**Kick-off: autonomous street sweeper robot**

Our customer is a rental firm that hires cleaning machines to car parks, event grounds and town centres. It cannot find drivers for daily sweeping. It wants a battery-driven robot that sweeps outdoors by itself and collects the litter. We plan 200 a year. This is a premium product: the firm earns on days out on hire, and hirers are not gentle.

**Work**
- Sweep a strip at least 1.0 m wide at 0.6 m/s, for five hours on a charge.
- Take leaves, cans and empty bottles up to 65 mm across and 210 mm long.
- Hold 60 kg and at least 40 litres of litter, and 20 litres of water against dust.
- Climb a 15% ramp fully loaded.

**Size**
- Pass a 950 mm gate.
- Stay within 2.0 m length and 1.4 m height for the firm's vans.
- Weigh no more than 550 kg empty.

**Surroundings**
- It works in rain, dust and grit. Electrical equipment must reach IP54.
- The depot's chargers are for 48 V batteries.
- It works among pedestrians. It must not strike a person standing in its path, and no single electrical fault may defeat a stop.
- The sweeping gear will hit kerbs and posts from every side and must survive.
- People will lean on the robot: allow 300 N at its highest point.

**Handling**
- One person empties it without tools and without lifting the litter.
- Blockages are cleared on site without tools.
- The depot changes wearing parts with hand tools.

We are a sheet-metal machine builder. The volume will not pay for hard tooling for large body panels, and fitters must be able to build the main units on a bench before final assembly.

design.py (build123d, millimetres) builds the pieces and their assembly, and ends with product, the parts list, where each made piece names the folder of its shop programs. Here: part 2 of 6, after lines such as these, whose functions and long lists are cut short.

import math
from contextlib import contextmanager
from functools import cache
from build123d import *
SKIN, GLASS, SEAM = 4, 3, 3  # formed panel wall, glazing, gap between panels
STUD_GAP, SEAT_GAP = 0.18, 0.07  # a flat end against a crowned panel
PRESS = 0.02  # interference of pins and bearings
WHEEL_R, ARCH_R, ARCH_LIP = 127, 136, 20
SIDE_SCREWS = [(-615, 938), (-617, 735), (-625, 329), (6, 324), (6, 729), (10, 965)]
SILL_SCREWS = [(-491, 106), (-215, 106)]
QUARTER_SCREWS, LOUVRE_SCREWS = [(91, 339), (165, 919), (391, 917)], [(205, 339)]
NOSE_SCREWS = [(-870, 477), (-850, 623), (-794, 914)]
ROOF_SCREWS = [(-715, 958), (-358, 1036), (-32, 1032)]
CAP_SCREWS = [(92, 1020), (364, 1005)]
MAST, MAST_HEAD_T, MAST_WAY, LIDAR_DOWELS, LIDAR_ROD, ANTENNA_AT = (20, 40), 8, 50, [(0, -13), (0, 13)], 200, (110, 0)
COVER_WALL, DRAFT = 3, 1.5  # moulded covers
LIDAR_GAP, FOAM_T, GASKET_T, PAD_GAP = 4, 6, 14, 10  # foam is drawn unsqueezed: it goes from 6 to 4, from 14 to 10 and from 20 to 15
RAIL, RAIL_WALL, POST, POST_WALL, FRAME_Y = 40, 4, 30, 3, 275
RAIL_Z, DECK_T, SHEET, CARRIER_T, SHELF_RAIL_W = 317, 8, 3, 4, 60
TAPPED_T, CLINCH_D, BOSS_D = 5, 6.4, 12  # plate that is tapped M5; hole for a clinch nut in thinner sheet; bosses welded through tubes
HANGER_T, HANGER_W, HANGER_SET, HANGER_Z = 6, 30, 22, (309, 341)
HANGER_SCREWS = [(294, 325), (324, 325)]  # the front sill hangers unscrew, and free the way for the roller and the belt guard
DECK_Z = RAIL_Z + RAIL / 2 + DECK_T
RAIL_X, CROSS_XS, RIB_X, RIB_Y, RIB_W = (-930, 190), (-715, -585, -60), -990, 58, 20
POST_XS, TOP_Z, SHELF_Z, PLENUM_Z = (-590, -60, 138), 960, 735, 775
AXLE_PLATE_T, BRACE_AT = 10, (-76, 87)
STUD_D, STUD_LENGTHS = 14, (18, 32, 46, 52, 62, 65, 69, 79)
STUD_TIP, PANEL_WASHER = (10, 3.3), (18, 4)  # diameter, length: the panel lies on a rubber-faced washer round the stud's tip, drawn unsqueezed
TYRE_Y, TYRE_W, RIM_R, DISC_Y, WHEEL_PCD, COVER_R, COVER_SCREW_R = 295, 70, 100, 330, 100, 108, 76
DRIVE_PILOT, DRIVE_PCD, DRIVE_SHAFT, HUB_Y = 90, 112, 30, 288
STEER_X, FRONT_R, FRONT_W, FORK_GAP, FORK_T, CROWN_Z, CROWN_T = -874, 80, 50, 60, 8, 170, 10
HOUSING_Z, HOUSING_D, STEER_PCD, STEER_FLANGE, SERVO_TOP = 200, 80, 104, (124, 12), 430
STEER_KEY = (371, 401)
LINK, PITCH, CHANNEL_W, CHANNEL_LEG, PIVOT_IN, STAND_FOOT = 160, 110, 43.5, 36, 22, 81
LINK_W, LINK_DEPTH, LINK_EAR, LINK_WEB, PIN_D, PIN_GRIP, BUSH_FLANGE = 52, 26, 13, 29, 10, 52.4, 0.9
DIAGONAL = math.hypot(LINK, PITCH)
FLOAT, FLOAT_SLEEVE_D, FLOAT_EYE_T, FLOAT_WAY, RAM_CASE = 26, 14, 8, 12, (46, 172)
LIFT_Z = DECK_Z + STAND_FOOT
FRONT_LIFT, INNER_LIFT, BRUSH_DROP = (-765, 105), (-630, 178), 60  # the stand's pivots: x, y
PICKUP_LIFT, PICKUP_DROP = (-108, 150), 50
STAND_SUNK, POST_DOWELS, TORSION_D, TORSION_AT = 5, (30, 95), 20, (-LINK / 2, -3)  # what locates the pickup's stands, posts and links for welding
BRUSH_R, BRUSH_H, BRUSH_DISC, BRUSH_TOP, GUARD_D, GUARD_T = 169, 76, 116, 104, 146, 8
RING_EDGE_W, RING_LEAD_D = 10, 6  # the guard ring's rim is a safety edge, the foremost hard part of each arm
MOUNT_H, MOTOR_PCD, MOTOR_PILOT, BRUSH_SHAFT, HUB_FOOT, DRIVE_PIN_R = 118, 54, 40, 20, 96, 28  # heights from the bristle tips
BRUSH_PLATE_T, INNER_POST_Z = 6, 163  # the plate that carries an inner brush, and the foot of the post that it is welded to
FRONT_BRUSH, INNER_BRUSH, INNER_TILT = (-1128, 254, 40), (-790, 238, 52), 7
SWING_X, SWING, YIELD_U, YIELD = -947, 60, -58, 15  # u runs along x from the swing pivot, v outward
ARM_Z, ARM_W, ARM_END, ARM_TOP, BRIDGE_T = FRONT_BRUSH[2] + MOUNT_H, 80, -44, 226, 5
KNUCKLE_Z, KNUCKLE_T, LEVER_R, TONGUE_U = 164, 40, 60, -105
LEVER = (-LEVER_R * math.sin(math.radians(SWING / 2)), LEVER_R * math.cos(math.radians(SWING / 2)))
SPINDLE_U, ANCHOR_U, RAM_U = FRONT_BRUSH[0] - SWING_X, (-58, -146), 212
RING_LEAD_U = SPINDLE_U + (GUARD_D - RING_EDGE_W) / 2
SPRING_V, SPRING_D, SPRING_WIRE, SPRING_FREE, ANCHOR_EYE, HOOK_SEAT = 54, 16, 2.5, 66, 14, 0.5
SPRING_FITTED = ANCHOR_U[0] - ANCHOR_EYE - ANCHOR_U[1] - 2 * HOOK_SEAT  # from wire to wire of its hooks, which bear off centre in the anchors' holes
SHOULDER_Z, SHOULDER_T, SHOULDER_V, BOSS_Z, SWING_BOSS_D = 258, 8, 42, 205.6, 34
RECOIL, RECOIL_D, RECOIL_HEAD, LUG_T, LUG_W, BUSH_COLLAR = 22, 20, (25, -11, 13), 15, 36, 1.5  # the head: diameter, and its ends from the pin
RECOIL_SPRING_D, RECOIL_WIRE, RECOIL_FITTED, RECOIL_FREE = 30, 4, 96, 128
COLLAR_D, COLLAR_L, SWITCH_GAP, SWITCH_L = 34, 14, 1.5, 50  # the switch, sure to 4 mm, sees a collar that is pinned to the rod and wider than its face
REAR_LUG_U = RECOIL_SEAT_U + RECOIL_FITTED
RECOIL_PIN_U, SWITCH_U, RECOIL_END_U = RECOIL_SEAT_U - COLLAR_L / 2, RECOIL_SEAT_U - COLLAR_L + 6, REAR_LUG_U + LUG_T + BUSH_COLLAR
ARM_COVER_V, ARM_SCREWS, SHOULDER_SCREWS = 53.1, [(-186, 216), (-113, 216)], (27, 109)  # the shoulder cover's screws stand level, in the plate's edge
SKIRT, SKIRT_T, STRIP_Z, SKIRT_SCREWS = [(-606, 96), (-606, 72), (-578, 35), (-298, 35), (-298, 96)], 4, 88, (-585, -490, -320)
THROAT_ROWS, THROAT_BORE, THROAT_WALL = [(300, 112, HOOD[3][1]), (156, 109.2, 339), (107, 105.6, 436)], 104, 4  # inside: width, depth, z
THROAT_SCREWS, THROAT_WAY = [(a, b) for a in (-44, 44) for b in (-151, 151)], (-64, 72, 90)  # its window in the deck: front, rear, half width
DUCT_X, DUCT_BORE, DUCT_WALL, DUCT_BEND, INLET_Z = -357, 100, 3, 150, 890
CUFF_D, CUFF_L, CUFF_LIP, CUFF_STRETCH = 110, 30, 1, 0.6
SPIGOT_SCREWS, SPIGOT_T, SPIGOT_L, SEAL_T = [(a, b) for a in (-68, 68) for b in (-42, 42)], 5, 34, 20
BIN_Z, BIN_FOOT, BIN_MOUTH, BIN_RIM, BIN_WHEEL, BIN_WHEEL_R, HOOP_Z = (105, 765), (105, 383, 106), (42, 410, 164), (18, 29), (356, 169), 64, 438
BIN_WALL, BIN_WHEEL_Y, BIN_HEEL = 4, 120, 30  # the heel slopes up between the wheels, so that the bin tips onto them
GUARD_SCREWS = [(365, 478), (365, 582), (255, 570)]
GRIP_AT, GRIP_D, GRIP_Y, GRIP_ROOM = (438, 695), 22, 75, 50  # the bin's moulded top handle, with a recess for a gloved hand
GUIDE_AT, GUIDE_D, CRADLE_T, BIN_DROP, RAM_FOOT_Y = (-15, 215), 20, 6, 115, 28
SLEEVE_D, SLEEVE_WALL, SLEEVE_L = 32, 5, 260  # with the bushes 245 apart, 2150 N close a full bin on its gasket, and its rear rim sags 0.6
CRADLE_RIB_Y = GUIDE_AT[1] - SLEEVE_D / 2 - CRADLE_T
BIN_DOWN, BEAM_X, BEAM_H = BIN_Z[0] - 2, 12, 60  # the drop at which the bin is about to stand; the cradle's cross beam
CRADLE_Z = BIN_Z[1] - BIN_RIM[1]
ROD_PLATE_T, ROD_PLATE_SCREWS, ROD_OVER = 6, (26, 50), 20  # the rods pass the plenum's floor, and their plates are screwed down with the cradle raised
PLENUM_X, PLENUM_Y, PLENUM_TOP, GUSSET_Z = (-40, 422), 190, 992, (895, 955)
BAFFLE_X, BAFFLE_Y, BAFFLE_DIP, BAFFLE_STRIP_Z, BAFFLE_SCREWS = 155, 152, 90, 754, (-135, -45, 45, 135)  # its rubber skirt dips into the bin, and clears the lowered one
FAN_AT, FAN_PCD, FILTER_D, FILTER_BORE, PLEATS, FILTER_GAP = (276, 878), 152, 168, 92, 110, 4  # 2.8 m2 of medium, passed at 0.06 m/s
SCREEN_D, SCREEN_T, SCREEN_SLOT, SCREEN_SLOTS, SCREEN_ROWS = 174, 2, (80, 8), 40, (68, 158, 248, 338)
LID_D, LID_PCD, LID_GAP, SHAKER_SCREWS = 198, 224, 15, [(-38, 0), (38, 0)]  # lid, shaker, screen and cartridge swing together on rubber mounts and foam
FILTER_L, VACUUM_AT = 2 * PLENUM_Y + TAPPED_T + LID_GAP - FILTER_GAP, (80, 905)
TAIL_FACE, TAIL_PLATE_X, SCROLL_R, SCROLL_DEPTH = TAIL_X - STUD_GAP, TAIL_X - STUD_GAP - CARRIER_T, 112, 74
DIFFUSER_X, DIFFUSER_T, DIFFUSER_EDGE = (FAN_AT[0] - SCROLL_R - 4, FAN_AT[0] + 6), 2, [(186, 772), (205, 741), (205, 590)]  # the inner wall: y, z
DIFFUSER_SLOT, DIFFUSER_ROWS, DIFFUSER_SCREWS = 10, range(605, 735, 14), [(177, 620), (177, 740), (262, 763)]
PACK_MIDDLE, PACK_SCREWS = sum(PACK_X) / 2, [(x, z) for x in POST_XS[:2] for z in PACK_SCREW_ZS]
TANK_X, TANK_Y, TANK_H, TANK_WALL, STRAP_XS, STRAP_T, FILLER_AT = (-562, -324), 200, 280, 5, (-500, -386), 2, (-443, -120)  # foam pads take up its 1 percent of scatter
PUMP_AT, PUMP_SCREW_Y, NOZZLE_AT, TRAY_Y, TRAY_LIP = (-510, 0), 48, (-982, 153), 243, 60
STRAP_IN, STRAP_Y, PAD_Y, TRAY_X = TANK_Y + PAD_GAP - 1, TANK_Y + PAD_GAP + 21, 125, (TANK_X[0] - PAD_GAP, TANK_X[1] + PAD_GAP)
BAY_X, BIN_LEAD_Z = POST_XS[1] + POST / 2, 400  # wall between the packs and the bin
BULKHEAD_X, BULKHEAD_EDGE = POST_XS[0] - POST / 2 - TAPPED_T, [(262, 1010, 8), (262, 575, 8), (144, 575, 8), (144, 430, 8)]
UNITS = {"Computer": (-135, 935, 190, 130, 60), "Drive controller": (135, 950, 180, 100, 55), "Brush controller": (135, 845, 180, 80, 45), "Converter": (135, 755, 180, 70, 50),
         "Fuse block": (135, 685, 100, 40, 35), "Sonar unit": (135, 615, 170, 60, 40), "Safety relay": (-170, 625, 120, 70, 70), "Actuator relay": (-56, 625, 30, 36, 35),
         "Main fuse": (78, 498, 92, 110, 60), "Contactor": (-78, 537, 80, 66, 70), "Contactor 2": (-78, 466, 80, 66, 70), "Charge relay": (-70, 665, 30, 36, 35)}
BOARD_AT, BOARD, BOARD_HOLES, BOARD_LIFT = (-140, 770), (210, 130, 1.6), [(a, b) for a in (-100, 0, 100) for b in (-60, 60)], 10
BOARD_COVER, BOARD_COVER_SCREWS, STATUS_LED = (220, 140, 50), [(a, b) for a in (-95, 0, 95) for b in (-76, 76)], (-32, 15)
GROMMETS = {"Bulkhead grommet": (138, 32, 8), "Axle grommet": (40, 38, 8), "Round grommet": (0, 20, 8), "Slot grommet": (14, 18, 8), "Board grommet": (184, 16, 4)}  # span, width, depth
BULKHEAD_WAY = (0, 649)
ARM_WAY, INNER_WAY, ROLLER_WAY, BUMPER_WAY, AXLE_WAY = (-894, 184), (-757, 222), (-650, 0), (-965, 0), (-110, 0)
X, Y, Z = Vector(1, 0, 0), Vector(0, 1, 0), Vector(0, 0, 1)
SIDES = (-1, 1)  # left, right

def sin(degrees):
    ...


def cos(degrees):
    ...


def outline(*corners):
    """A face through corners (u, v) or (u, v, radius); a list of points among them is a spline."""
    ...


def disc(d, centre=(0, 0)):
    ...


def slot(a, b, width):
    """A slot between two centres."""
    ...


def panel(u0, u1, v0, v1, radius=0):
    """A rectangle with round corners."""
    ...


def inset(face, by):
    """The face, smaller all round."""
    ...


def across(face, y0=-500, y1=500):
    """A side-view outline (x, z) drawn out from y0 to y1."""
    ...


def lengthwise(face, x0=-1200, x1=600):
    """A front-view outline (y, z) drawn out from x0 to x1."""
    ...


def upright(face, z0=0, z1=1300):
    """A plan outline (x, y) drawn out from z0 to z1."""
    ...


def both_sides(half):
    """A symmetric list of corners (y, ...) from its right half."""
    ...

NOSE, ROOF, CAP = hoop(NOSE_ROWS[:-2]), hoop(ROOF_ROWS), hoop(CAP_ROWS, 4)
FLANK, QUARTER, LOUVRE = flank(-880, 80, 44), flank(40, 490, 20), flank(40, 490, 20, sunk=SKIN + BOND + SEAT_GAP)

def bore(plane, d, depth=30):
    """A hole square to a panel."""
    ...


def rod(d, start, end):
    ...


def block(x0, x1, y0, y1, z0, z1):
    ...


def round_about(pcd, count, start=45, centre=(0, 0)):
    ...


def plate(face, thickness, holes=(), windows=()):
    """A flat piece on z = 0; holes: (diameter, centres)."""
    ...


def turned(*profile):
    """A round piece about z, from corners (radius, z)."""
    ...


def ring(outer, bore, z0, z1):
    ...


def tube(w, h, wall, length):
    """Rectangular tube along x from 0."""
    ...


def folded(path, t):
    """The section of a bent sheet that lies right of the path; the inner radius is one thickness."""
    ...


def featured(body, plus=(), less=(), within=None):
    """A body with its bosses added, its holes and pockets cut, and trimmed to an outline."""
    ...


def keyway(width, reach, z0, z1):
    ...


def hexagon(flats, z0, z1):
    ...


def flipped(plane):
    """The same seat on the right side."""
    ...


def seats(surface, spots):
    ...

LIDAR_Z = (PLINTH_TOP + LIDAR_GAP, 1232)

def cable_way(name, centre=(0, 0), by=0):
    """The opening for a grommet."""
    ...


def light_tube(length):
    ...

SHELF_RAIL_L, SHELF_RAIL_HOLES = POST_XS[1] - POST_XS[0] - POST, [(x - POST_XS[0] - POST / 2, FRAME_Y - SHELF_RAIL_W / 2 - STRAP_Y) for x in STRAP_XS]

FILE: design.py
def make_shelf_rail():
    return featured(tube(SHELF_RAIL_W, POST, POST_WALL, SHELF_RAIL_L), less=[rod(BOSS_D, (*p, -POST), (*p, POST)) for p in SHELF_RAIL_HOLES])


def thread_boss_blank():
    """The weld fills its chamfer, and is dressed flush."""
    r = BOSS_D / 2
    return turned((r, -POST), (r, -2), (r - 2, 0), (0, 0), (0, -POST))


def make_thread_boss():
    return featured(thread_boss_blank(), less=[rod(6, (0, 0, -POST), (0, 0, 0))])


def make_crush_sleeve():
    return ring(BOSS_D, 7, 0, POST)


def make_plenum_rail():
    return light_tube(POST_XS[2] - POST_XS[1] - POST)


def make_axle_brace():
    return light_tube(2 * (FRAME_Y - AXLE_PLATE_T))


BRIDGE_L, BRIDGE_HOLES = 2 * FRAME_Y - 4, (POST / 2 - FRAME_Y, 0, FRAME_Y - POST / 2)


def make_lidar_bridge():
    return featured(light_tube(BRIDGE_L), less=[upright(disc(BOSS_D, (BRIDGE_L / 2 + y, 0)), -POST, POST) for y in BRIDGE_HOLES])


def make_lidar_mast():
    return tube(*MAST[::-1], POST_WALL, LIDAR_Z[0] - MAST_HEAD_T - TOP_Z - 2 * POST)


def make_mast_head():
    """Its dowels set the lidar's heading."""
    return plate(panel(-MAST[0] / 2, MAST[0] / 2, -MAST[1] / 2, MAST[1] / 2, 4), MAST_HEAD_T, [(6.6, [(0, 0)]), (4 - PRESS, LIDAR_DOWELS)])


def mirrored(points):
    return [(x, s * y) for x, y in points for s in SIDES]


def make_deck():
    edge = [(-995, 165, 20), (RAIL_X[0] - 5, FRAME_Y - 3, 20), (RAIL_X[1], FRAME_Y - 3), (RAIL_X[1], FRAME_Y - RAIL - 3), (20, FRAME_Y - RAIL - 3, 10)]
    posts = [panel(x - LINK - PIVOT_IN - 5, x - LINK + 32, s * y - 28, s * y + 28, 5) for x, y in (FRONT_LIFT, INNER_LIFT) for s in SIDES]
    web, half = PICKUP_LIFT[0] + PIVOT_IN, CHANNEL_W / 2 + 0.1
    posts += [panel(web - CHANNEL_LEG - 0.5, web, s * PICKUP_LIFT[1] - half, s * PICKUP_LIFT[1] + half) for s in SIDES]
    span, width, _ = GROMMETS["Slot grommet"]
    ways = [slot((x, y), (x + span, y), width) for x, y in mirrored([ARM_WAY, INNER_WAY])] + [cable_way("Axle grommet", AXLE_WAY)]
    ways.append(panel(DUCT_X + THROAT_WAY[0], DUCT_X + THROAT_WAY[1], -THROAT_WAY[2], THROAT_WAY[2], 60))
    return plate(outline(*edge, *[(c[0], -c[1], *c[2:]) for c in edge[::-1]]), DECK_T, windows=posts + ways, holes=[
        (HOUSING_D + 0.5, [(STEER_X, 0)]), (8, round_about(STEER_PCD, 4, centre=(STEER_X, 0))), (5, mirrored([(PUMP_AT[0], PUMP_SCREW_Y)])),
        (9, mirrored([GUIDE_AT])), (6.6, mirrored([(GUIDE_AT[0], RAM_FOOT_Y)])), (10, mirrored([NOZZLE_AT])), (20, [ROLLER_WAY, BUMPER_WAY])])


def make_axle_plate():
    top = RAIL_Z - RAIL / 2
    return plate(outline((-112, top), (-112, 100, 12), (-96, 68, 5), (-40, 62, 20), (45, 62, 20), (75, 100, 20), (75, top)), AXLE_PLATE_T, [(DRIVE_PILOT + 0.4, [(0, WHEEL_R)]), (9, round_about(DRIVE_PCD, 6, 0, (0, WHEEL_R)))])


@cache
def panel_seats():
    """Each panel's screw seats on the left side."""
    return {"Nose": seats(NOSE, NOSE_SCREWS), "Roof": seats(ROOF, ROOF_SCREWS), "Rear cap": seats(CAP, CAP_SCREWS), "Side": seats(FLANK, SIDE_SCREWS), "Quarter": seats(QUARTER, QUARTER_SCREWS), "Louvre": seats(LOUVRE, LOUVRE_SCREWS)}


def stud_reach(seat):
    """From the panel's outer face to the middle of the carrier, along the screw."""
    return (seat.origin.Y + FRAME_Y + CARRIER_T / 2) / seat.z_dir.Y


def make_carrier():
    """The side frame's plate, which carries the panel studs. The filter's lid passes its rear window, knobs and all."""
    edge = [(-900, 308, 10), (-900, 480), (-872, 640), (-812, 925, 20), (-745, 990, 20), (-365, 1048, 50), (-25, 1046), (100, 1032), (378, 1009, 15), (412, 930, 20), (412, 755, 30), (190, 755, 15), (190, 380, 15), (220, 355, 10), (220, 308, 10)]
    windows = [outline((-832, 362, 15), (-610, 362, 15), (-610, 600, 15), (-645, 640, 15), (-645, 890, 15), (-760, 890, 15), (-810, 620), (-832, 470)),
               panel(-572, -78, DECK_Z - 3, 702, 3), panel(-560, -90, 750, 945, 20), panel(-35, 113, 370, 700, 20), panel(-35, 113, 790, 925, 20), Pos(*FAN_AT) * lid_outline(3)]
    for seat in sum(panel_seats().values(), []):  # a slot for each stud, the longer the more it leans
        centre, lean = seat.origin - seat.z_dir * stud_reach(seat), seat.z_dir.get_angle(-Y)
        half = Vector(seat.z_dir.X, seat.z_dir.Z).normalized() * ((STUD_D + CARRIER_T * sin(lean)) / cos(lean) - STUD_D + 0.4) / 2
        windows.append(slot(Vector(centre.X, centre.Z) - half, Vector(centre.X, centre.Z) + half, STUD_D + 0.06))
    return plate(outline(*edge), CARRIER_T, [(7, PACK_SCREWS), (5.5, DIFFUSER_SCREWS)], windows)


def make_sill_hanger(k):
    """Drawn in the front view, for the right side; the stud lies in its notch."""
    seat, screwed, (low, top) = flipped(seats(FLANK, SILL_SCREWS)[k]), k == 0, HANGER_Z
    root, outer, z = FRAME_Y + CARRIER_T + 5 * screwed, round(seat.origin.Y) - HANGER_SET, SILL_SCREWS[k][1]
    inner, lean = outer - HANGER_W, math.degrees(math.atan2(seat.z_dir.Z, seat.z_dir.Y))
    notch = Pos(seat.origin.Y, z) * Rot(0, 0, lean) * panel(-SKIN - 33, 0, -STUD_D / 2 - 0.03, STUD_D / 2 + 0.03)
    edge = outline((root, top), (root, low), (inner, low, 8), (inner, z - 17, 4), (outer, z - 17, 4), (outer, top, 15))
    return plate((edge - notch).face(), HANGER_T, [(6.6, HANGER_SCREWS)] * screwed)


def make_hanger_pad():
    return plate(panel(FRAME_Y + CARRIER_T, HANGER_SCREWS[1][0] + 11, *HANGER_Z), HANGER_T, [(6, HANGER_SCREWS)])


def make_panel_stud(length):
    r, tip = STUD_D / 2, STUD_TIP[0] / 2
    end = [(0, -19), (0, -length)] if length > 24 else []
    return turned((r, -length), (r, -STUD_TIP[1]), (tip, -STUD_TIP[1]), (tip, -0.3), (tip - 0.3, 0), (3, 0), (3, -19 if end else -length), *end)


def unit_screws(name):
    y, z, width = UNITS[name][:3]
    return [(y + s * (width / 2 + 8), z) for s in SIDES]


def make_bulkhead():
    by_board = lambda spots: [(BOARD_AT[0] + a, BOARD_AT[1] + b) for a, b in spots]
    return plate(outline(*both_sides(BULKHEAD_EDGE)), TAPPED_T, [(5, [p for name in UNITS for p in unit_screws(name)] + by_board(BOARD_COVER_SCREWS)), (3, by_board(BOARD_HOLES))], [cable_way("Bulkhead grommet", BULKHEAD_WAY)])


def make_bay_wall():
    return plate(panel(8 - FRAME_Y, FRAME_Y - 8, DECK_Z, PLENUM_Z - POST - 2), SHEET, windows=[cable_way("Round grommet", (0, BIN_LEAD_Z))])


STRAP_SCREWS = mirrored([(x, STRAP_Y) for x in STRAP_XS])


def make_tank_tray():
    x0, x1 = TRAY_X
    section = folded([(x1, SHEET + TRAY_LIP), (x1, 0), (x0, 0), (x0, SHEET + TRAY_LIP)], SHEET)
    return featured(across(section, -TRAY_Y, TRAY_Y), less=[rod(d, (*p, 0), (*p, SHEET)) for d, p in [*sized_at(6.6, STRAP_SCREWS), (40, (FILLER_AT[0], 0))]])


# ---------------------------------------------------------------- plenum, filter, fan and duct
def bin_mouth(by):
    return panel(BIN_MOUTH[0] - by, BIN_MOUTH[1] + by, -BIN_MOUTH[2] - by, BIN_MOUTH[2] + by, 25 + by)


def make_plenum_floor():
    """Open over the whole bin: litter drops ahead of the baffle, and the air comes back up behind it."""
    x0, x1, wide, narrow, step_x = PLENUM_X[0] - 4, PLENUM_X[1] + 8, FRAME_Y - 8, PLENUM_Y + SHEET, POST_XS[2] - POST / 2 - 2
    edge = [(x0, wide, 4), (step_x, wide, 4), (step_x, narrow, 25), (x1, narrow, 4)]
    holes = [(GUIDE_D + 4, mirrored([GUIDE_AT])), (CLINCH_D, mirrored([(GUIDE_AT[0] + x, GUIDE_AT[1]) for x in ROD_PLATE_SCREWS]))]
    return plate(outline(*edge, *[(x, -y, r) for x, y, r in edge[::-1]]), SHEET, holes, [bin_mouth(-4)])


def make_plenum_shell():
    (x0, x1), z0 = PLENUM_X, PLENUM_Z + SHEET
    holes = [rod(CUFF_D - 4, (x0 - 1, 0, INLET_Z), (x0 + 5, 0, INLET_Z)), *[rod(CLINCH_D, (x0 - 1, a, INLET_Z + b), (x0 + 5, a, INLET_Z + b)) for a, b in SPIGOT_SCREWS]]
    return featured(across(folded([(x0, z0), (x0, PLENUM_TOP), (x1, PLENUM_TOP), (x1, z0)], SHEET), -PLENUM_Y, PLENUM_Y), less=holes)


def plenum_end(thickness, holes):
    return plate(outline((PLENUM_X[0], PLENUM_Z + SHEET), (PLENUM_X[1], PLENUM_Z + SHEET), (PLENUM_X[1], PLENUM_TOP, 6), (PLENUM_X[0], PLENUM_TOP, 6)), thickness, holes)


def make_filter_wall():
    return plenum_end(TAPPED_T, [(SCREEN_D + 4, [FAN_AT]), (6, [VACUUM_AT, *round_about(LID_PCD, 4, centre=FAN_AT)])])


def make_fan_wall():
    return plenum_end(SHEET, [(FILTER_BORE - 6, [FAN_AT]), (5.5, round_about(FAN_PCD, 4, centre=FAN_AT))])


def baffle_holes(d):
    return [(d, [(y, BAFFLE_STRIP_Z) for y in BAFFLE_SCREWS])]


def make_baffle():
    floor = PLENUM_Z + SHEET
    return plate(outline(*both_sides([(PLENUM_Y, PLENUM_TOP - SHEET), (PLENUM_Y, floor), (BAFFLE_Y, floor, 2), (BAFFLE_Y, BAFFLE_STRIP_Z - 10, 5)])), SHEET, baffle_holes(CLINCH_D))


def make_baffle_skirt():
    """It bends aside on a heaped load."""
    return plate(outline(*both_sides([(BAFFLE_Y, BAFFLE_STRIP_Z + 10), (BAFFLE_Y - 6, BIN_Z[1] - BAFFLE_DIP, 10)])), SKIRT_T, baffle_holes(5.5))


def make_baffle_strip():
    return plate(panel(4 - BAFFLE_Y, BAFFLE_Y - 4, BAFFLE_STRIP_Z - 9, BAFFLE_STRIP_Z + 9, 2), SHEET, baffle_holes(5.5))


def lid_outline(by):
    return (disc(LID_D + 2 * by) + [slot((0, 0), p, 26 + 2 * by) for p in round_about(LID_PCD, 4)]).face()


def make_filter_lid():
    return plate(lid_outline(0), TAPPED_T, [(6.6, round_about(LID_PCD, 4)), (5, SHAKER_SCREWS)])


def make_screen():
    """Rolled; its seam lies toward +x, between two rows of slots."""
    with BuildPart() as part:
        with BuildSketch():
            Circle(SCREEN_D / 2)
            Circle(SCREEN_D / 2 - SCREEN_T, mode=Mode.SUBTRACT)
        extrude(amount=FILTER_L)
        with BuildSketch(*[Plane((*p, 0), x_dir=Z, z_dir=(*p, 0)) for p in round_about(SCREEN_D + 2, SCREEN_SLOTS, 180 / SCREEN_SLOTS)]):
            with Locations(*[(z, 0) for z in SCREEN_ROWS]):
                SlotOverall(*SCREEN_SLOT)
        extrude(amount=-SCREEN_T - 2, mode=Mode.SUBTRACT)
    return part.part


def make_vacuum_sensor():
    return featured(hexagon(19, 0, 8), [rod(6, (0, 0, -8), (0, 0, 0)), rod(18, (0, 0, 8), (0, 0, 45))], [rod(2, (0, 0, -8), (0, 0, 0))])


def make_lid_seal():
    return plate(disc(LID_D), SEAL_T, windows=[disc(SCREEN_D + 4)])


def make_rubber_mount():
    return turned((0, -6), (3, -6), (3, 0), (10, 0), (10, LID_GAP), (3, LID_GAP), (3, LID_GAP - 6), (0, LID_GAP - 6))


def make_filter_spigot():
    return ring(FILTER_BORE - 2, FILTER_BORE - 6, 0, 10)


def make_diffuser():
    """A channel against the carrier, slotted in its web and both legs."""
    (x0, x1), (top, kink, foot) = DIFFUSER_X, DIFFUSER_EDGE
    section = folded([(x0, top[0]), (x0, FRAME_Y), (x1, FRAME_Y), (x1, top[0])], DIFFUSER_T)
    room = (inset(outline((top[0] - 19, top[1] + 31), (*kink, DIFFUSER_T), (*foot, 2 * DIFFUSER_T), (300, foot[1]), (300, top[1] + 31)), DIFFUSER_T) & panel(0, 300, 0, top[1])).face()
    slots = [across(slot((x0 + 36, z), (x1 - 16, z), DIFFUSER_SLOT), FRAME_Y - 5, FRAME_Y) for z in DIFFUSER_ROWS]
    slots += [lengthwise(slot((kink[0] + 15, z), (FRAME_Y - 16, z), DIFFUSER_SLOT)) for z in DIFFUSER_ROWS]
    return featured(upright(section), less=[*slots, *[across(disc(CLINCH_D, p)) for p in DIFFUSER_SCREWS]], within=lengthwise(room))


def make_diffuser_wall():
    """The channel's slotted wall toward the bin, and its closed floor under the blower's jet."""
    (x0, x1), (_, kink, foot) = DIFFUSER_X, DIFFUSER_EDGE
    section = folded([(FRAME_Y, foot[1]), *DIFFUSER_EDGE[::-1]], DIFFUSER_T)
    return featured(lengthwise(section, x0 - 3, x1 + 3), less=[across(slot((x0 + 12, z), (x1 - 12, z), DIFFUSER_SLOT), kink[0], kink[0] + 5) for z in DIFFUSER_ROWS[:-1]])


def make_filter_seal():
    return plate(disc(FILTER_BORE + 30), FOAM_T, windows=[disc(FILTER_BORE + 6)])


def make_filter():
    """Pleated cartridge, shut at the lid's end."""
    length, r = FILTER_L, FILTER_BORE / 2
    with BuildPart() as part:
        with BuildSketch(Plane.XY.offset(15)):
            Polygon(*[p for pair in zip(round_about(FILTER_D - 2, PLEATS, 0), round_about(FILTER_BORE + 4, PLEATS, 180 / PLEATS)) for p in pair], align=None)
            Circle(r, mode=Mode.SUBTRACT)
        extrude(amount=length - 31)
        add([ring(FILTER_D, FILTER_BORE, 0, 15), turned((0, length - 16), (FILTER_D / 2, length - 16), (FILTER_D / 2, length), (r - 0.8, length), (r - 0.8, length - 13), (0, length - 13))])
    return part.part


def make_shaker():
    return featured(upright(panel(-46, 46, -18, 18, 6), 0, 4), [rod(40, (0, -38, 23), (0, 38, 23))], [rod(5.5, (*p, 0), (*p, 4)) for p in SHAKER_SCREWS])


def make_blower_scroll():
    """Inlet on z = 0, the motor behind the impeller, the driver on its back; the mouth points along -x."""
    mouth, depth, low, high = DIFFUSER_EDGE[0][1] - 6 - FAN_AT[1], SCROLL_DEPTH, -SCROLL_R, 2

    def volute(less):
        spiral = [(r * cos(135 - 45 * k), r * sin(135 - 45 * k)) for k, radius in enumerate((87, 88, 90, 94, 102, -low)) for r in [radius - less]]
        return outline([(less - 86, high - less), *spiral], (mouth - less, low + less), (mouth - less, high - less))
    bosses = round_about(FAN_PCD, 4)
    shell = featured(upright(volute(0), 0, depth), less=[upright(volute(3), 3, depth - 3)])
    plus = [rod(56, (0, 0, 40), (0, 0, depth - 2)), upright(disc(168), depth - 1, depth + 3), upright(disc(FAN_PCD + 12), 2, 10)]
    return featured(shell, plus, [upright(disc(90), 0, 10), rod(12.1, (0, 0, 40), (0, 0, 68)), *[rod(5, (*p, 0), (*p, 9)) for p in bosses]])


def make_impeller():
    blades = [Rot(0, 0, 40 * k) * Pos(42, 0, 0) * Rot(0, 0, 50) * block(0, 44, -1, 1, 14, 36) for k in range(9)]
    return featured(ring(160, 88, 12, 14), [*blades, rod(160, (0, 0, 36), (0, 0, 39.8)), rod(12, (0, 0, 38), (0, 0, 67.8))])


def make_spigot_flange():
    return plate(panel(-78, 78, -68, 68, 10), SPIGOT_T, [(5.5, SPIGOT_SCREWS), (CUFF_D - 4, [(0, 0)])])


def make_spigot_tube():
    return ring(CUFF_D, CUFF_D - 4, 0, SPIGOT_L)


NECK_TOP, SPIGOT_END = THROAT_ROWS[-1][2] + CUFF_L, PLENUM_X[0] - SPIGOT_T - SPIGOT_L
DUCT_PATH = [(DUCT_X, NECK_TOP + CUFF_LIP), (DUCT_X, 502), (-181, INLET_Z), (SPIGOT_END - CUFF_LIP, INLET_Z)]


def make_duct():
    """Drawn with the pickup raised, when its folds are pushed together by a tenth; it stretches as the pickup sinks."""
    with BuildPart() as part:
        with BuildLine(Plane.XZ):
            FilletPolyline(*DUCT_PATH, radius=DUCT_BEND)
        with BuildSketch(Plane((DUCT_X, 0, DUCT_PATH[0][1]))):
            Circle(DUCT_BORE / 2 + DUCT_WALL)
            Circle(DUCT_BORE / 2, mode=Mode.SUBTRACT)
        sweep()
    return part.part


def make_duct_cuff():
    """Bonded onto each end of the hose, and stretched over a tube that ends at z = 0."""
    hose, bore, outer = DUCT_BORE / 2 + DUCT_WALL, (CUFF_D - CUFF_STRETCH) / 2, CUFF_D / 2 + DUCT_WALL
    return turned((bore, -CUFF_L), (outer, -CUFF_L), (outer, CUFF_LIP + 2.5), (hose, CUFF_LIP + 2.5), (hose, CUFF_LIP), (DUCT_BORE / 2, CUFF_LIP), (DUCT_BORE / 2 + CUFF_LIP, 0), (bore, 0))


def make_hose_clamp():
    return featured(ring(CUFF_D + 8, CUFF_D + 6, 0, 12), [block(CUFF_D / 2 + 3.5, CUFF_D / 2 + 13, -24, 24, 0, 12)])


def make_bin_gasket():
    return plate(bin_mouth(15), GASKET_T, windows=[bin_mouth(1)])


# ---------------------------------------------------------------- bin and its lift
def bin_section(z, by=0):
    """Front, rear and half width of the bin at a height."""
    t = (z - BIN_Z[0]) / (BIN_Z[1] - BIN_Z[0])
    x0, x1, half = (a + (b - a) * t for a, b in zip(BIN_FOOT, BIN_MOUTH))
    return x0 - by, x1 + by, half + by


def bin_flank(side):
    """The bin's side wall; x and y count as x and z do."""
    up = Vector(0, side * (BIN_MOUTH[2] - BIN_FOOT[2]), BIN_Z[1] - BIN_Z[0]).normalized()
    return Plane(Vector(0, side * bin_section(HOOP_Z)[2], HOOP_Z) - up * HOOP_Z, x_dir=X, z_dir=X.cross(up))


def guard_seats():
    return [Plane(bin_flank(s).from_local_coords(p), z_dir=bin_flank(s).z_dir * -s) for s in SIDES for p in GUARD_SCREWS]


def bin_body(z0, by):
    z1 = BIN_Z[1] + 5
    (a0, a1, a), (b0, b1, b) = bin_section(z0, by), bin_section(z1, by)
    with BuildPart() as part:
        add(across(outline((a0, z0), (a1, z0), (b1, z1), (b0, z1))) & lengthwise(outline((-a, z0), (a, z0), (b, z1), (-b, z1))))
        fillet([edge for edge in part.edges() if edge.bounding_box().size.Z > 1], 25 + by)
        split(bisect_by=Plane.XY.offset(BIN_Z[1]), keep=Keep.BOTTOM)
        split(bisect_by=Plane((BIN_WHEEL[0], 0, z0), z_dir=(-sin(BIN_HEEL), 0, cos(BIN_HEEL))), keep=Keep.TOP)
    return part.part


def make_bin():
    inner, outer = bin_body(BIN_Z[0] + 5, -BIN_WALL), bin_body(BIN_Z[0], 0)
    (x, z), back = GRIP_AT, GRIP_AT[0] - GRIP_D / 2 - GRIP_ROOM
    recess = lambda by: across(panel(back - by, x, z - 45 - by, z + 35 + by, 15 + by), -GRIP_Y - by, GRIP_Y + by)
    ears = [across(slot((back + 20, z), GRIP_AT, GRIP_D + 2), s * GRIP_Y, s * (GRIP_Y + 15)) - inner for s in SIDES]
    with BuildPart() as part:
        add(outer - (inner - recess(BIN_WALL)) - recess(0))
        add([*ears, across(disc(GRIP_D, GRIP_AT), -GRIP_Y, GRIP_Y)])
        add([bore(seat, 5.5, 12) for seat in guard_seats()], mode=Mode.SUBTRACT)
        add(upright(bin_mouth(BIN_RIM[0]) - bin_mouth(-3), CRADLE_Z, BIN_Z[1]))
        add(rod(16, *[(BIN_WHEEL[0], s * (BIN_WHEEL_Y + 24), BIN_WHEEL[1]) for s in SIDES]))
    return part.part


def make_bin_wheel():
    return turned((8.1, 0), (BIN_WHEEL_R, 0, 4), (BIN_WHEEL_R, 27, 6), (0, 27), (0, 24.2), (8.1, 24.2))


def make_bin_guard():
    slots = [slot((252, 470), (342, 518), 24), slot((252, 519), (342, 562), 24), slot((320, 467), (340, 477), 24), slot((285, 582), (342, 608), 24)]
    return plate(panel(236, 377, HOOP_Z + 6.3, 640, 3), SHEET, [(5.5, GUARD_SCREWS)], slots)


def make_bin_hoop():
    _, x1, half = bin_section(HOOP_Z + 6, 0.5)
    return plate(outline(*[(x, s * y, r) for s, run in ((1, 1), (-1, -1)) for x, y, r in [(x1 + 16, half, 25), (236, half, 0), (236, half + 20, 4), (437, half + 20, 45)][::run]]), 6)


def make_guide_rod():
    r, length = GUIDE_D / 2, PLENUM_Z + ROD_OVER - DECK_Z
    return turned((4, 0), (r - 1, 0), (r, 1), (r, length - 1), (r - 1, length), (0, length), (0, 22), (4, 22))


def make_rod_plate():
    return plate(slot((0, 0), (ROD_PLATE_SCREWS[1], 0), 34), ROD_PLATE_T, [(GUIDE_D + 0.2, [(0, 0)]), (7.5, [(x, 0) for x in ROD_PLATE_SCREWS])])


def make_guide_sleeve():
    """Tube, with a seat at each end for a flanged bush of 20 x 23."""
    r = SLEEVE_D / 2
    end = [(r - SLEEVE_WALL, 17), (11.5, 16), (11.5, 0.5), (12, 0), (r - 0.5, 0), (r, 0.5)]
    return turned(*end, *[(radius, SLEEVE_L - z) for radius, z in end[::-1]])

def make_cradle():
    x0, x1, half = bin_section(CRADLE_Z, 2)
    arm, ear = CRADLE_RIB_Y + CRADLE_T + 2, GUIDE_AT[1] + 26
    edge = [(x0, half, 27), (x1 - 30, half, 0), (x1 - 10, half + 8, 3), (x1 - 10, arm, 8), (70, arm, 30), (BEAM_X, ear, 20), (GUIDE_AT[0] - 24, ear, 8)]
    return plate(outline(*edge, *[(x, -y, r) for x, y, r in edge[::-1]]), CRADLE_T, [(SLEEVE_D + 0.1, mirrored([GUIDE_AT])), (9, [(GUIDE_AT[0], 0)])])


def make_cradle_rib():
    front, top, foot = GUIDE_AT[0] - 14, CRADLE_Z - CRADLE_T, CRADLE_Z - SLEEVE_L + 20
    return plate(outline((front, top), (front, foot, 5), (10, foot, 15), (110, top - 80, 80), (380, top - 15, 5), (380, top)), CRADLE_T)


def make_cradle_beam():
    half, top = CRADLE_RIB_Y, CRADLE_Z - CRADLE_T
    return plate(panel(-half, half, top - BEAM_H, top), CRADLE_T)


BIN_RAM = CRADLE_Z - CRADLE_T - DECK_Z


def make_bin_actuator():
    """Stands on a flange."""
    foot = plate(slot((0, -RAM_FOOT_Y), (0, RAM_FOOT_Y), 40), 12, [(6, mirrored([(0, RAM_FOOT_Y)]))])
    return featured(foot, [rod(40, (0, 0, 0), (0, 0, 260))], [rod(25.1, (0, 0, 40), (0, 0, 260))])


def make_bin_actuator_rod():
    return turned((0, 160), (12.5, 160), (12.5, BIN_RAM), (4, BIN_RAM), (4, BIN_RAM - 18), (0, BIN_RAM - 18))


# ---------------------------------------------------------------- lift module
def channel(length, pivots):
    """Web on x = 0, legs toward +x, along z."""
    half = CHANNEL_W / 2
    section = folded([(CHANNEL_LEG, -half), (0, -half), (0, half), (CHANNEL_LEG, half)], SHEET)
    return featured(upright(section, 0, length), less=[rod(PIN_D, (PIVOT_IN, -30, z), (PIVOT_IN, 30, z)) for z in pivots])


def post(foot):
    """A channel whose lower pivot stands so high over its foot."""
    return channel(foot + PITCH + PIVOT_IN, (foot, foot + PITCH))


FRONT_FOOT, INNER_FOOT = LIFT_Z - SHOULDER_Z - SHOULDER_T, LIFT_Z - INNER_POST_Z


def float_way(z0, z1):
    """Lets the actuator's slotted eye pass the stand's web."""
    return lengthwise(slot((0, z0), (0, z1), FLOAT_WAY), -1, SHEET + 1)


def make_lift_stand():
    return featured(post(STAND_FOOT), less=[float_way(STAND_FOOT + PITCH - 4, STAND_FOOT + PITCH + 30)])


def make_pickup_stand():
    """Hangs from a window in the deck."""
    foot = STAND_FOOT + STAND_SUNK
    return featured(post(foot), less=[float_way(foot - 30, foot + 4)])


def make_front_post():
    return post(FRONT_FOOT)


def make_post_back():
    """Closes the front post to a box, against the twist from its arm."""
    half = CHANNEL_W / 2 - SHEET
    return plate(panel(-half, half, SHOULDER_Z + SHOULDER_T, LIFT_Z - 20), SHEET)


def make_inner_post():
    return post(INNER_FOOT)


def make_pickup_post():
    return featured(post(PIVOT_IN), less=[lengthwise(disc(6.1, (0, PIVOT_IN + z)), -1, SHEET + 1) for z in POST_DOWELS])


def make_lift_link():
    """Pivots at x = 0 and -LINK, web below."""
    half, ear, root = LINK_W / 2, LINK_EAR, 2 * SHEET + 1 - LINK_DEPTH
    section = folded([(half, ear), (half, -LINK_DEPTH), (-half, -LINK_DEPTH), (-half, ear)], SHEET)
    end = [(0, 0), (0, -ear), (-LINK_WEB, root), (-LINK_WEB, -LINK_DEPTH - 1)]
    side = slot((0, 0), (-LINK, 0), 2 * ear) + outline(*end, *[(-LINK - x, z) for x, z in end[::-1]])
    return featured(lengthwise(section, -LINK - 20, 20), less=[rod(12, (x, -30, 0), (x, 30, 0)) for x in (0, -LINK)], within=across(side.face()))


def make_rocker_link():
    return featured(make_lift_link(), less=[across(disc(TORSION_D + 0.1, TORSION_AT))])


def make_torsion_tube():
    return ring(TORSION_D, TORSION_D - 4, 0, 2 * PICKUP_LIFT[1] + LINK_W + 6)


def make_small_bush():
    r = 6 + PRESS / 2
    return turned((5.02, -SHEET), (r, -SHEET), (r, 0), (9, 0), (9, BUSH_FLANGE), (5.02, BUSH_FLANGE))


def make_large_bush():
    return turned((10.04, -15), (11.5, -15), (11.5, 0), (15, 0), (15, BUSH_COLLAR), (10.04, BUSH_COLLAR))


def make_clevis_pin():
    """Its head bears on z = 0; the clip's groove starts at the end of the grip."""
    r, grip = PIN_D / 2 - 0.02, PIN_GRIP
    return turned((0, 3), (8, 3), (8, 0), (r, 0), (r, -grip), (4, -grip), (4, -grip - 1.05), (r, -grip - 1.05), (r, -grip - 3), (r - 1, -grip - 4), (0, -grip - 4))


def make_clip():
    return featured(ring(16, 8, 0, 1), less=[block(0, 9, -3.45, 3.45, 0, 1)])


EYE_HALF = CHANNEL_W / 2 - SHEET - 0.5


def make_float_sleeve():
    return ring(FLOAT_SLEEVE_D, PIN_D + 0.02, -EYE_HALF, EYE_HALF)


def make_ram_case():
    """In-line actuator along x from the end of the slot in its rear eye."""
    (start, end), half = RAM_CASE, FLOAT_EYE_T / 2
    eye = across(slot((0, 0), (start - 4, 0), FLOAT_SLEEVE_D + 12), -half, half)
    return featured(rod(34, (start, 0, 0), (end, 0, 0)), [eye], [across(slot((0, 0), (FLOAT, 0), FLOAT_SLEEVE_D + 0.1)), rod(20.1, (start + 14, 0, 0), (end, 0, 0))])


def make_ram_rod():
    eye = [across(disc(22, (DIAGONAL, 0)), -EYE_HALF, EYE_HALF), rod(16, (DIAGONAL - 15, 0, 0), (DIAGONAL, 0, 0))]
    return featured(rod(20, (RAM_CASE[0] + 34, 0, 0), (DIAGONAL - 14, 0, 0)), eye, [across(disc(PIN_D + 0.02, (DIAGONAL, 0)))])


# ---------------------------------------------------------------- arms and brushes; an arm is drawn about its swing pivot, v along +y
RAM_Z = KNUCKLE_Z + KNUCKLE_T + 6
SWITCH_Z = RAM_Z + COLLAR_D / 2 + SWITCH_GAP


def make_swing_case():
    """Boxed actuator with its motor on top; along -x from its rear fork."""
    outer, inner = PIN_GRIP / 2 - 0.2, RECOIL_HEAD[0] / 2 + 0.2
    plus = [block(-42, -16, -13, 13, RAM_Z + 12, 252), rod(24, (-72, 0, 238), (-41, 0, 238)), upright(slot((-20, 0), (0, 0), 22), RAM_Z - outer, RAM_Z + outer)]
    less = [block(-15, 15, -15, 15, RAM_Z - inner, RAM_Z + inner), upright(disc(PIN_D + 0.02)), rod(11.1, (-130, 0, RAM_Z), (-30, 0, RAM_Z))]
    return featured(block(-129, -16, -8.5, 8.5, RAM_Z - 22, RAM_Z + 12), plus, less)


def make_swing_rod():
    reach, z0 = LEVER[0] - RAM_U, KNUCKLE_Z + KNUCKLE_T + 0.2
    return featured(rod(11, (reach + 8, 0, RAM_Z), (-95, 0, RAM_Z)), [rod(20, (reach, 0, z0), (reach, 0, KNUCKLE_Z + PIN_GRIP - 0.4))], [rod(PIN_D + 0.02, (reach, 0, 200), (reach, 0, 220))])


@cache
def knuckle_outline():
    inner = ARM_W / 2 - SHEET
    stop = (inner - (YIELD_U - TONGUE_U) * sin(YIELD)) / cos(YIELD)
    return outline((22, -22, 20), (22, 22, 12), (-18, 66, 8), (ANCHOR_U[0], 66, 2), (ANCHOR_U[0], 45, 2), (-32, 45, 7.5), (-32, 22, 7.5), (-80, 22, 8), (TONGUE_U, stop), (TONGUE_U, -inner), (-90, -inner, 2), (-72, -22, 8))


def make_knuckle():
    body = plate(knuckle_outline(), KNUCKLE_T, [(20, [(0, 0)]), (12, [(YIELD_U, 0)]), (PIN_D, [LEVER])])
    return featured(body, less=[rod(6, (ANCHOR_U[0], SPRING_V, KNUCKLE_T / 2), (ANCHOR_U[0] + 18, SPRING_V, KNUCKLE_T / 2))])


def make_swing_shaft():
    top = SHOULDER_Z + SHOULDER_T + 1.6 - KNUCKLE_Z
    return turned((0, -3), (14, -3), (14, 0), (10.02, 0), (10.02, KNUCKLE_T - 1), (9.98, KNUCKLE_T), (9.98, top - 1), (9, top), (4, top), (4, top - 22), (0, top - 22))


def bushing(outer, bore_d, length):
    a, b = outer / 2, bore_d / 2
    return turned((b + 0.5, 0), (a - 0.5, 0), (a, 0.5), (a, length - 0.5), (a - 0.5, length), (b + 0.5, length), (b, length - 0.5), (b, 0.5))


def make_swing_boss():
    """Takes two flanged bushes of 20 x 23."""
    return bushing(SWING_BOSS_D, 23, SHOULDER_Z + SHOULDER_T - BOSS_Z)


def recoil_rod_blank():
    """Along z from the actuator's pin."""
    (head, z0, z1), r, end = RECOIL_HEAD, RECOIL_D / 2 - 0.03, RECOIL_END_U - RAM_U
    return turned((0, z0), (head / 2 - 1, z0), (head / 2, z0 + 1), (head / 2, z1), (r, z1), (r, end - 1), (r - 1, end), (4, end), (4, end - 22), (0, end - 22))


def make_recoil_rod():
    return featured(recoil_rod_blank(), less=[cross_hole(PIN_D, 0), Rot(0, 0, 90) * cross_hole(6 - PRESS, RECOIL_PIN_U - RAM_U)])


def recoil_collar_blank():
    return bushing(COLLAR_D, RECOIL_D, COLLAR_L)


def make_recoil_collar():
    return featured(recoil_collar_blank(), less=[cross_hole(6, COLLAR_L / 2)])


def make_recoil_lug():
    half, top = LUG_W / 2, SHOULDER_Z - RAM_Z
    return plate(outline((-half, top), (-half, -half, 12), (half, -half, 12), (half, top)), LUG_T, [(23, [(0, 0)])])


def make_recoil_web():
    """Keeps the lugs in line above the spring."""
    return plate(outline((SWITCH_U + 13, SHOULDER_Z), (SWITCH_U + 13, RAM_Z + 23, 6), (REAR_LUG_U, RAM_Z + 23), (REAR_LUG_U, SHOULDER_Z)), TAPPED_T)


def make_recoil_spring():
    return ring(RECOIL_SPRING_D, RECOIL_SPRING_D - 2 * RECOIL_WIRE, 0, RECOIL_FITTED)


def make_safety_switch():
    return rod(12, (0, 0, 0), (0, 0, SWITCH_L))


def make_shoulder_plate():
    u, v, end = FRONT_LIFT[0] - LINK - SWING_X, FRONT_LIFT[1] - FRONT_BRUSH[1], RECOIL_END_U + 3
    v0, v1 = LEVER[1] - LUG_W / 2, LEVER[1] + LUG_W / 2 + 4
    edge = outline((-25, 24, 10), (-25, -30), (u - PIVOT_IN - 6, v - 28, 5), (u + 22, v - 28, 5), (u + 22, -20, 15), (80, 21, 15), (140, 21, 30), (RAM_U + 18, v0, 30), (end, v0, 3), (end, v1, 3),
                   (164, v1, 10), (134, SHOULDER_V, 3), (0, SHOULDER_V, 10))
    body = plate(edge, SHOULDER_T, [(SWING_BOSS_D + 0.1, [(0, 0)]), (12.5, [(SWITCH_U, LEVER[1])])])
    return featured(body, less=[rod(4, (x, SHOULDER_V, SHOULDER_T / 2), (x, SHOULDER_V - 13, SHOULDER_T / 2)) for x in SHOULDER_SCREWS])


@cache
def make_right_shoulder_cover():
    v1, z0, z1 = SHOULDER_V + 3, 227, 282
    with BuildPart() as part:
        with BuildSketch(Plane.XY.offset(z0)):
            add(outline((-29, -58, 10), (128, -58), (128, v1), (-29, v1, 12)))
        extrude(amount=z1 - z0)
        fillet(part.edges().group_by(Axis.Z)[-1], 4)
        add(upright(outline((-26, -55, 7), (130, -55), (130, SHOULDER_V), (-26, SHOULDER_V, 9)), z0, z1 - 3), mode=Mode.SUBTRACT)
        add([block(84, 130, -60, 24, z0, z1), block(-24, 50, -60, -50, z0, SHOULDER_Z + SHOULDER_T + 1), across(outline((100, z0), (130, z0), (130, z0 + 24)))], mode=Mode.SUBTRACT)
        add(upright(disc(1.6, (-15, v1))), mode=Mode.SUBTRACT)  # seam behind the front corner
        add([rod(4.5, (x, 30, SHOULDER_Z + SHOULDER_T / 2), (x, 60, SHOULDER_Z + SHOULDER_T / 2)) for x in SHOULDER_SCREWS], mode=Mode.SUBTRACT)
    return part.part


def motor_holes(centre=(0, 0)):
    return [(MOTOR_PILOT + 0.4, [centre]), (5.5, round_about(MOTOR_PCD, 4, centre=centre))]


def make_arm_beam():
    half, front = ARM_W / 2, SPINDLE_U - 40
    section = folded([(half, ARM_TOP), (half, ARM_Z), (-half, ARM_Z), (-half, ARM_TOP)], SHEET)
    less = [rod(d, (*p, ARM_Z), (*p, ARM_Z + SHEET)) for d, centres in [*motor_holes((SPINDLE_U, 0)), (PIN_D, [(YIELD_U, 0)]), (RING_LEAD_D, [(RING_LEAD_U, 0)])] for p in centres]
    less += [rod(d, (u, -50, z), (u, 50, z)) for d, (u, z) in [*sized_at(CLINCH_D, ARM_SCREWS), (6.6, (ANCHOR_U[1], KNUCKLE_Z + KNUCKLE_T / 2))]]
    return featured(lengthwise(section, front, ARM_END), less=less)


def sized_at(d, points):
    return [(d, p) for p in points]


def make_arm_bridge():
    return plate(panel(YIELD_U - 40, ARM_END, SHEET - ARM_W / 2, ARM_W / 2 - SHEET), BRIDGE_T, [(PIN_D, [(YIELD_U, 0)])])


def arm_crown(less):
    return across(outline((-250, 100), (-20, 100), [(-20, 257 - less), (-140, 255 - less), (-250, 246 - less)]))


def arm_cover_body(less):
    """A crowned box with draft; less is the wall, for the inside."""
    foot = ARM_Z + 1
    half = ARM_COVER_V + (ARM_SCREWS[0][1] - foot) * math.tan(math.radians(DRAFT)) - less
    with BuildPart() as part:
        with BuildSketch(Plane.XY.offset(foot)):
            add(outline((-241 + less, -half, 18 - less), (-30, -half), (-30, half), (-241 + less, half, 18 - less)))
        extrude(amount=110, taper=DRAFT)
        add(arm_crown(less), mode=Mode.INTERSECT)
        fillet([e for e in part.edges() if e.bounding_box().min.Z > 238 and e.center().X < -41], 8 - less)
        add(upright(panel(less - 200, -32, less - 33, 33 - less, 12 - less), 230, 270) & arm_crown(less - 1.5))  # raised panel on top
        with BuildSketch(Plane.XY.offset(foot)):  # raised panel on the front
            add(panel(-243 + less, -230, less - 33, 33 - less, 5 - less))
        extrude(amount=68 - less, taper=DRAFT)
    return part.part


def arm_cover_shell():
    notch = across(outline((-214, 150), (-180, 200, 12), (-120, 205), (-55, 205), (-52, 270), (-20, 270), (-20, 150)))
    return featured(arm_cover_body(0), less=[arm_cover_body(COVER_WALL), notch])


def make_arm_cover():
    return featured(arm_cover_shell(), less=[rod(5.5, (u, -70, z), (u, 70, z)) for u, z in ARM_SCREWS])


def make_spring_anchor():
    return featured(rod(6, (0, 0, -12), (0, 0, 0)), [rod(12, (0, 0, 0), (0, 0, 3)), rod(7, (0, 0, 3), (0, 0, ANCHOR_EYE - 3)), rod(8, (0, -1.5, ANCHOR_EYE), (0, 1.5, ANCHOR_EYE))], [rod(4, (0, -2, ANCHOR_EYE), (0, 2, ANCHOR_EYE))])


def make_arm_spring():
    with BuildPart() as part:
        add(ring(SPRING_D, SPRING_D - 2 * SPRING_WIRE, 0, SPRING_FITTED))
        with Locations(*[(0, s * (SPRING_D + SPRING_WIRE) / 2, z) for s in SIDES for z in (0, SPRING_FITTED)]):
            Box(SPRING_D, SPRING_D, SPRING_D, mode=Mode.SUBTRACT)
    return part.part


def make_brush_plate():
    return plate(outline((-42, INNER_LIFT[1] + CHANNEL_W / 2 - INNER_BRUSH[1]), (42, INNER_LIFT[1] + CHANNEL_W / 2 - INNER_BRUSH[1]), (42, 40, 20), (-42, 40, 20)), BRUSH_PLATE_T, motor_holes())


def make_brush_motor():
    z0 = MOUNT_H + SHEET
    body = turned((0, z0 + 78), (31, z0 + 78), (33, z0 + 76), (33, z0), (MOTOR_PILOT / 2, z0), (MOTOR_PILOT / 2, MOUNT_H), (12.55, MOUNT_H), (12.55, z0 + 25), (0, z0 + 25))
    return featured(body, less=[rod(5, (*p, z0), (*p, z0 + 12)) for p in round_about(MOTOR_PCD, 4)])


def make_brush_spindle():
    r = BRUSH_SHAFT / 2 - 0.01
    body = turned((4, HUB_FOOT + 1), (r - 1, HUB_FOOT + 1), (r, HUB_FOOT + 2), (r, MOUNT_H - 1), (12.5, MOUNT_H - 1), (12.5, MOUNT_H + 27.9), (0, MOUNT_H + 27.9), (0, HUB_FOOT + 22), (4, HUB_FOOT + 22))
    return featured(body, [block(7, 12.4, -2.98, 2.98, HUB_FOOT + 3, MOUNT_H - 2)])


def brush_hub_blank():
    r, top = BRUSH_SHAFT / 2, MOUNT_H - 1
    return turned((r + 0.5, HUB_FOOT), (37.5, HUB_FOOT), (38, HUB_FOOT + 0.5), (38, BRUSH_TOP), (19, BRUSH_TOP), (19, top - 0.5), (18.5, top), (r + 0.5, top), (r, top - 0.5), (r, HUB_FOOT + 0.5))


def make_brush_hub():
    return featured(brush_hub_blank(), less=[keyway(6, 12.8, HUB_FOOT, MOUNT_H), *[rod(6 - PRESS, (0, s * DRIVE_PIN_R, HUB_FOOT), (0, s * DRIVE_PIN_R, BRUSH_TOP)) for s in SIDES]])


def make_brush_disc():
    r = BRUSH_DISC / 2
    body = turned((4.5, HUB_FOOT - 10), (40, HUB_FOOT - 10), (44, BRUSH_H), (r, BRUSH_H), (r, BRUSH_TOP - 2), (r - 2, BRUSH_TOP), (38.3, BRUSH_TOP), (38.3, HUB_FOOT), (4.5, HUB_FOOT))
    return featured(body, less=[rod(6.3, (0, s * DRIVE_PIN_R, 80), (0, s * DRIVE_PIN_R, HUB_FOOT)) for s in SIDES])


def make_bristles():
    return turned((BRUSH_R - 26, 0), (BRUSH_R, 0), (BRUSH_DISC / 2 - 1, BRUSH_H), (45, BRUSH_H))


def make_guard_ring():
    return plate(disc(GUARD_D - 2 * RING_EDGE_W), GUARD_T, [(42, [(0, 0)]), (5.5, round_about(MOTOR_PCD, 4))])


def make_ring_edge():
    r, foot = GUARD_D / 2, GUARD_D / 2 - RING_EDGE_W + SEAT_GAP
    return turned((foot, 0), (r, 0, 3), (r, GUARD_T - 0.5, 3), (foot, GUARD_T - 0.5))


# ---------------------------------------------------------------- wheels and steering; a rear wheel's pieces are drawn about z, which counts as y does
DRIVE_FACE = FRAME_Y - AXLE_PLATE_T


def make_wheel_drive():
    z = DRIVE_FACE
    body = turned((0, z - 212), (44, z - 212), (44, z - 175), (54, z - 175), (54, z - 70), (65, z - 70), (65, z), (DRIVE_PILOT / 2, z), (DRIVE_PILOT / 2, FRAME_Y), (20.05, FRAME_Y), (20.05, z - 50), (0, z - 50))
    return featured(body, less=[rod(8, (*p, z), (*p, z - 18)) for p in round_about(DRIVE_PCD, 6, 0)])


def make_wheel_shaft():
    r, end = DRIVE_SHAFT / 2 - 0.01, DISC_Y + 7
    body = turned((0, DRIVE_FACE - 49.9), (20, DRIVE_FACE - 49.9), (20, HUB_Y), (r, HUB_Y), (r, end - 1), (r - 1, end), (5, end), (5, end - 26), (0, end - 26))
    return featured(body, [block(11, 17.9, -3.98, 3.98, HUB_Y + 4, end - 4)])


def wheel_hub_blank():
    r, end = DRIVE_SHAFT / 2, DISC_Y + 8
    return turned((r + 0.5, HUB_Y), (26, HUB_Y), (27, HUB_Y + 1), (27, DISC_Y - 12), (62, DISC_Y - 12), (62, DISC_Y), (29.95, DISC_Y), (29.95, end - 1), (29, end), (r + 0.5, end), (r, end - 0.5), (r, HUB_Y + 0.5))


def make_wheel_hub():
    return featured(wheel_hub_blank(), less=[keyway(8, 18.3, HUB_Y, DISC_Y + 8), *[rod(10, (*p, DISC_Y - 12), (*p, DISC_Y)) for p in round_about(WHEEL_PCD, 4)]])


def make_rim():
    z0, z1 = TYRE_Y + 2, TYRE_Y + TYRE_W - 6
    body = turned((30, DISC_Y), (RIM_R - 4, DISC_Y), (RIM_R - 4, z0), (RIM_R, z0), (RIM_R, z1), (RIM_R - 4, z1), (RIM_R - 4, DISC_Y + 5), (30, DISC_Y + 5))
    return featured(body, less=[rod(d, (*p, DISC_Y), (*p, DISC_Y + 5)) for d, centres in ((11, round_about(WHEEL_PCD, 4)), (4, COVER_SCREWS)) for p in centres])


def make_tyre():
    z0, z1 = TYRE_Y, TYRE_Y + TYRE_W
    return turned((RIM_R, z0), (WHEEL_R, z0, 12), (WHEEL_R, z1, 12), (COVER_R + 1, z1), (COVER_R + 1, z1 - 6), (RIM_R, z1 - 6))


COVER_FOOT, COVER_SCREWS = TYRE_Y + TYRE_W - 5.8, round_about(2 * COVER_SCREW_R, 5, -90)


def wheel_cover_body(less):
    """Five spokes round a cap; less is the wall, for the inside."""
    z = TYRE_Y + TYRE_W - less
    with BuildPart() as part:
        add(turned((0, z + 8), (32 - less / 2, z + 8), (36 - less / 2, z + 6), (44 - less / 2, z + 6), (49, z + 4), (72, z + 7), (COVER_R - 3 - less / 2, z + 2), (COVER_R - 0.2 - less, z), (COVER_R - less, COVER_FOOT), (0, COVER_FOOT)))
        with BuildSketch(Plane.XY.offset(z - 2)):
            with PolarLocations(0, 5, -90):
                add(outline((57 - less, -7 - 0.7 * less), (115, -29 - 1.1 * less), (115, 29 + 1.1 * less), (57 - less, 7 + 0.7 * less)))
        extrude(amount=11, taper=-15, mode=Mode.SUBTRACT)
    return part.part


def make_wheel_cover():
    return featured(wheel_cover_body(0), less=[wheel_cover_body(COVER_WALL), *[rod(4.5, (*p, COVER_FOOT), (*p, COVER_FOOT + 6)) for p in COVER_SCREWS]])


BEARING_TOP = DECK_Z + 6


def steering_housing_blank():
    r, flange, top, seat = HOUSING_D / 2, STEER_FLANGE[0] / 2, DECK_Z + STEER_FLANGE[1], 31 - PRESS / 2
    return turned((31.5, HOUSING_Z), (r - 1, HOUSING_Z), (r, HOUSING_Z + 1), (r, DECK_Z), (flange, DECK_Z), (flange, top), (31.5, top), (seat, top - 0.5), (seat, BEARING_TOP - 16), (28, BEARING_TOP - 16), (28, HOUSING_Z + 16), (seat, HOUSING_Z + 16), (seat, HOUSING_Z + 0.5))


def make_steering_housing():
    return featured(steering_housing_blank(), less=[rod(9, (*p, DECK_Z), (*p, DECK_Z + 12)) for p in round_about(STEER_PCD, 4)])


def steering_shaft_blank():
    top = SERVO_TOP - 1
    return turned((0, CROWN_Z), (14.9, CROWN_Z), (14.9, CROWN_Z + CROWN_T), (19, CROWN_Z + CROWN_T), (19, HOUSING_Z), (15.005, HOUSING_Z), (15.005, HOUSING_Z + 16), (14.99, HOUSING_Z + 17), (14.99, BEARING_TOP - 2), (14, BEARING_TOP - 1), (9.99, BEARING_TOP - 1), (9.99, top - 1), (9, top), (4, top), (4, top - 22), (0, top - 22))


def make_bearing_spacer():
    """The end screw clamps both inner rings through it, and not through the balls."""
    z0, z1 = HOUSING_Z + 16, BEARING_TOP - 16
    return turned((15.6, z0), (19, z0), (19.5, z0 + 0.5), (19.5, z1 - 0.5), (19, z1), (15.6, z1), (15.1, z1 - 0.5), (15.1, z0 + 0.5))


def steering_keyseat(width):
    return lengthwise(slot((0, STEER_KEY[0]), (0, STEER_KEY[1]), width), 6.5, 12.5)


def make_steering_shaft():
    return featured(steering_shaft_blank(), less=[steering_keyseat(6)])


def make_steering_key():
    return steering_keyseat(6 + PRESS)


def make_steering_servo():
    z0 = DECK_Z + STEER_FLANGE[1]
    plus = [rod(86, (0, 0, z0), (0, 0, SERVO_TOP - 2)), block(0, 70, -29, 29, z0 + 10, SERVO_TOP - 2), rod(56, (70, 0, z0 + 41), (185, 0, z0 + 41))]
    return featured(rod(STEER_FLANGE[0], (0, 0, z0), (0, 0, z0 + 10)), plus, [rod(38.1, (0, 0, z0), (0, 0, SERVO_TOP)), *[rod(9, (*p, z0), (*p, z0 + 10)) for p in round_about(STEER_PCD, 4)]])
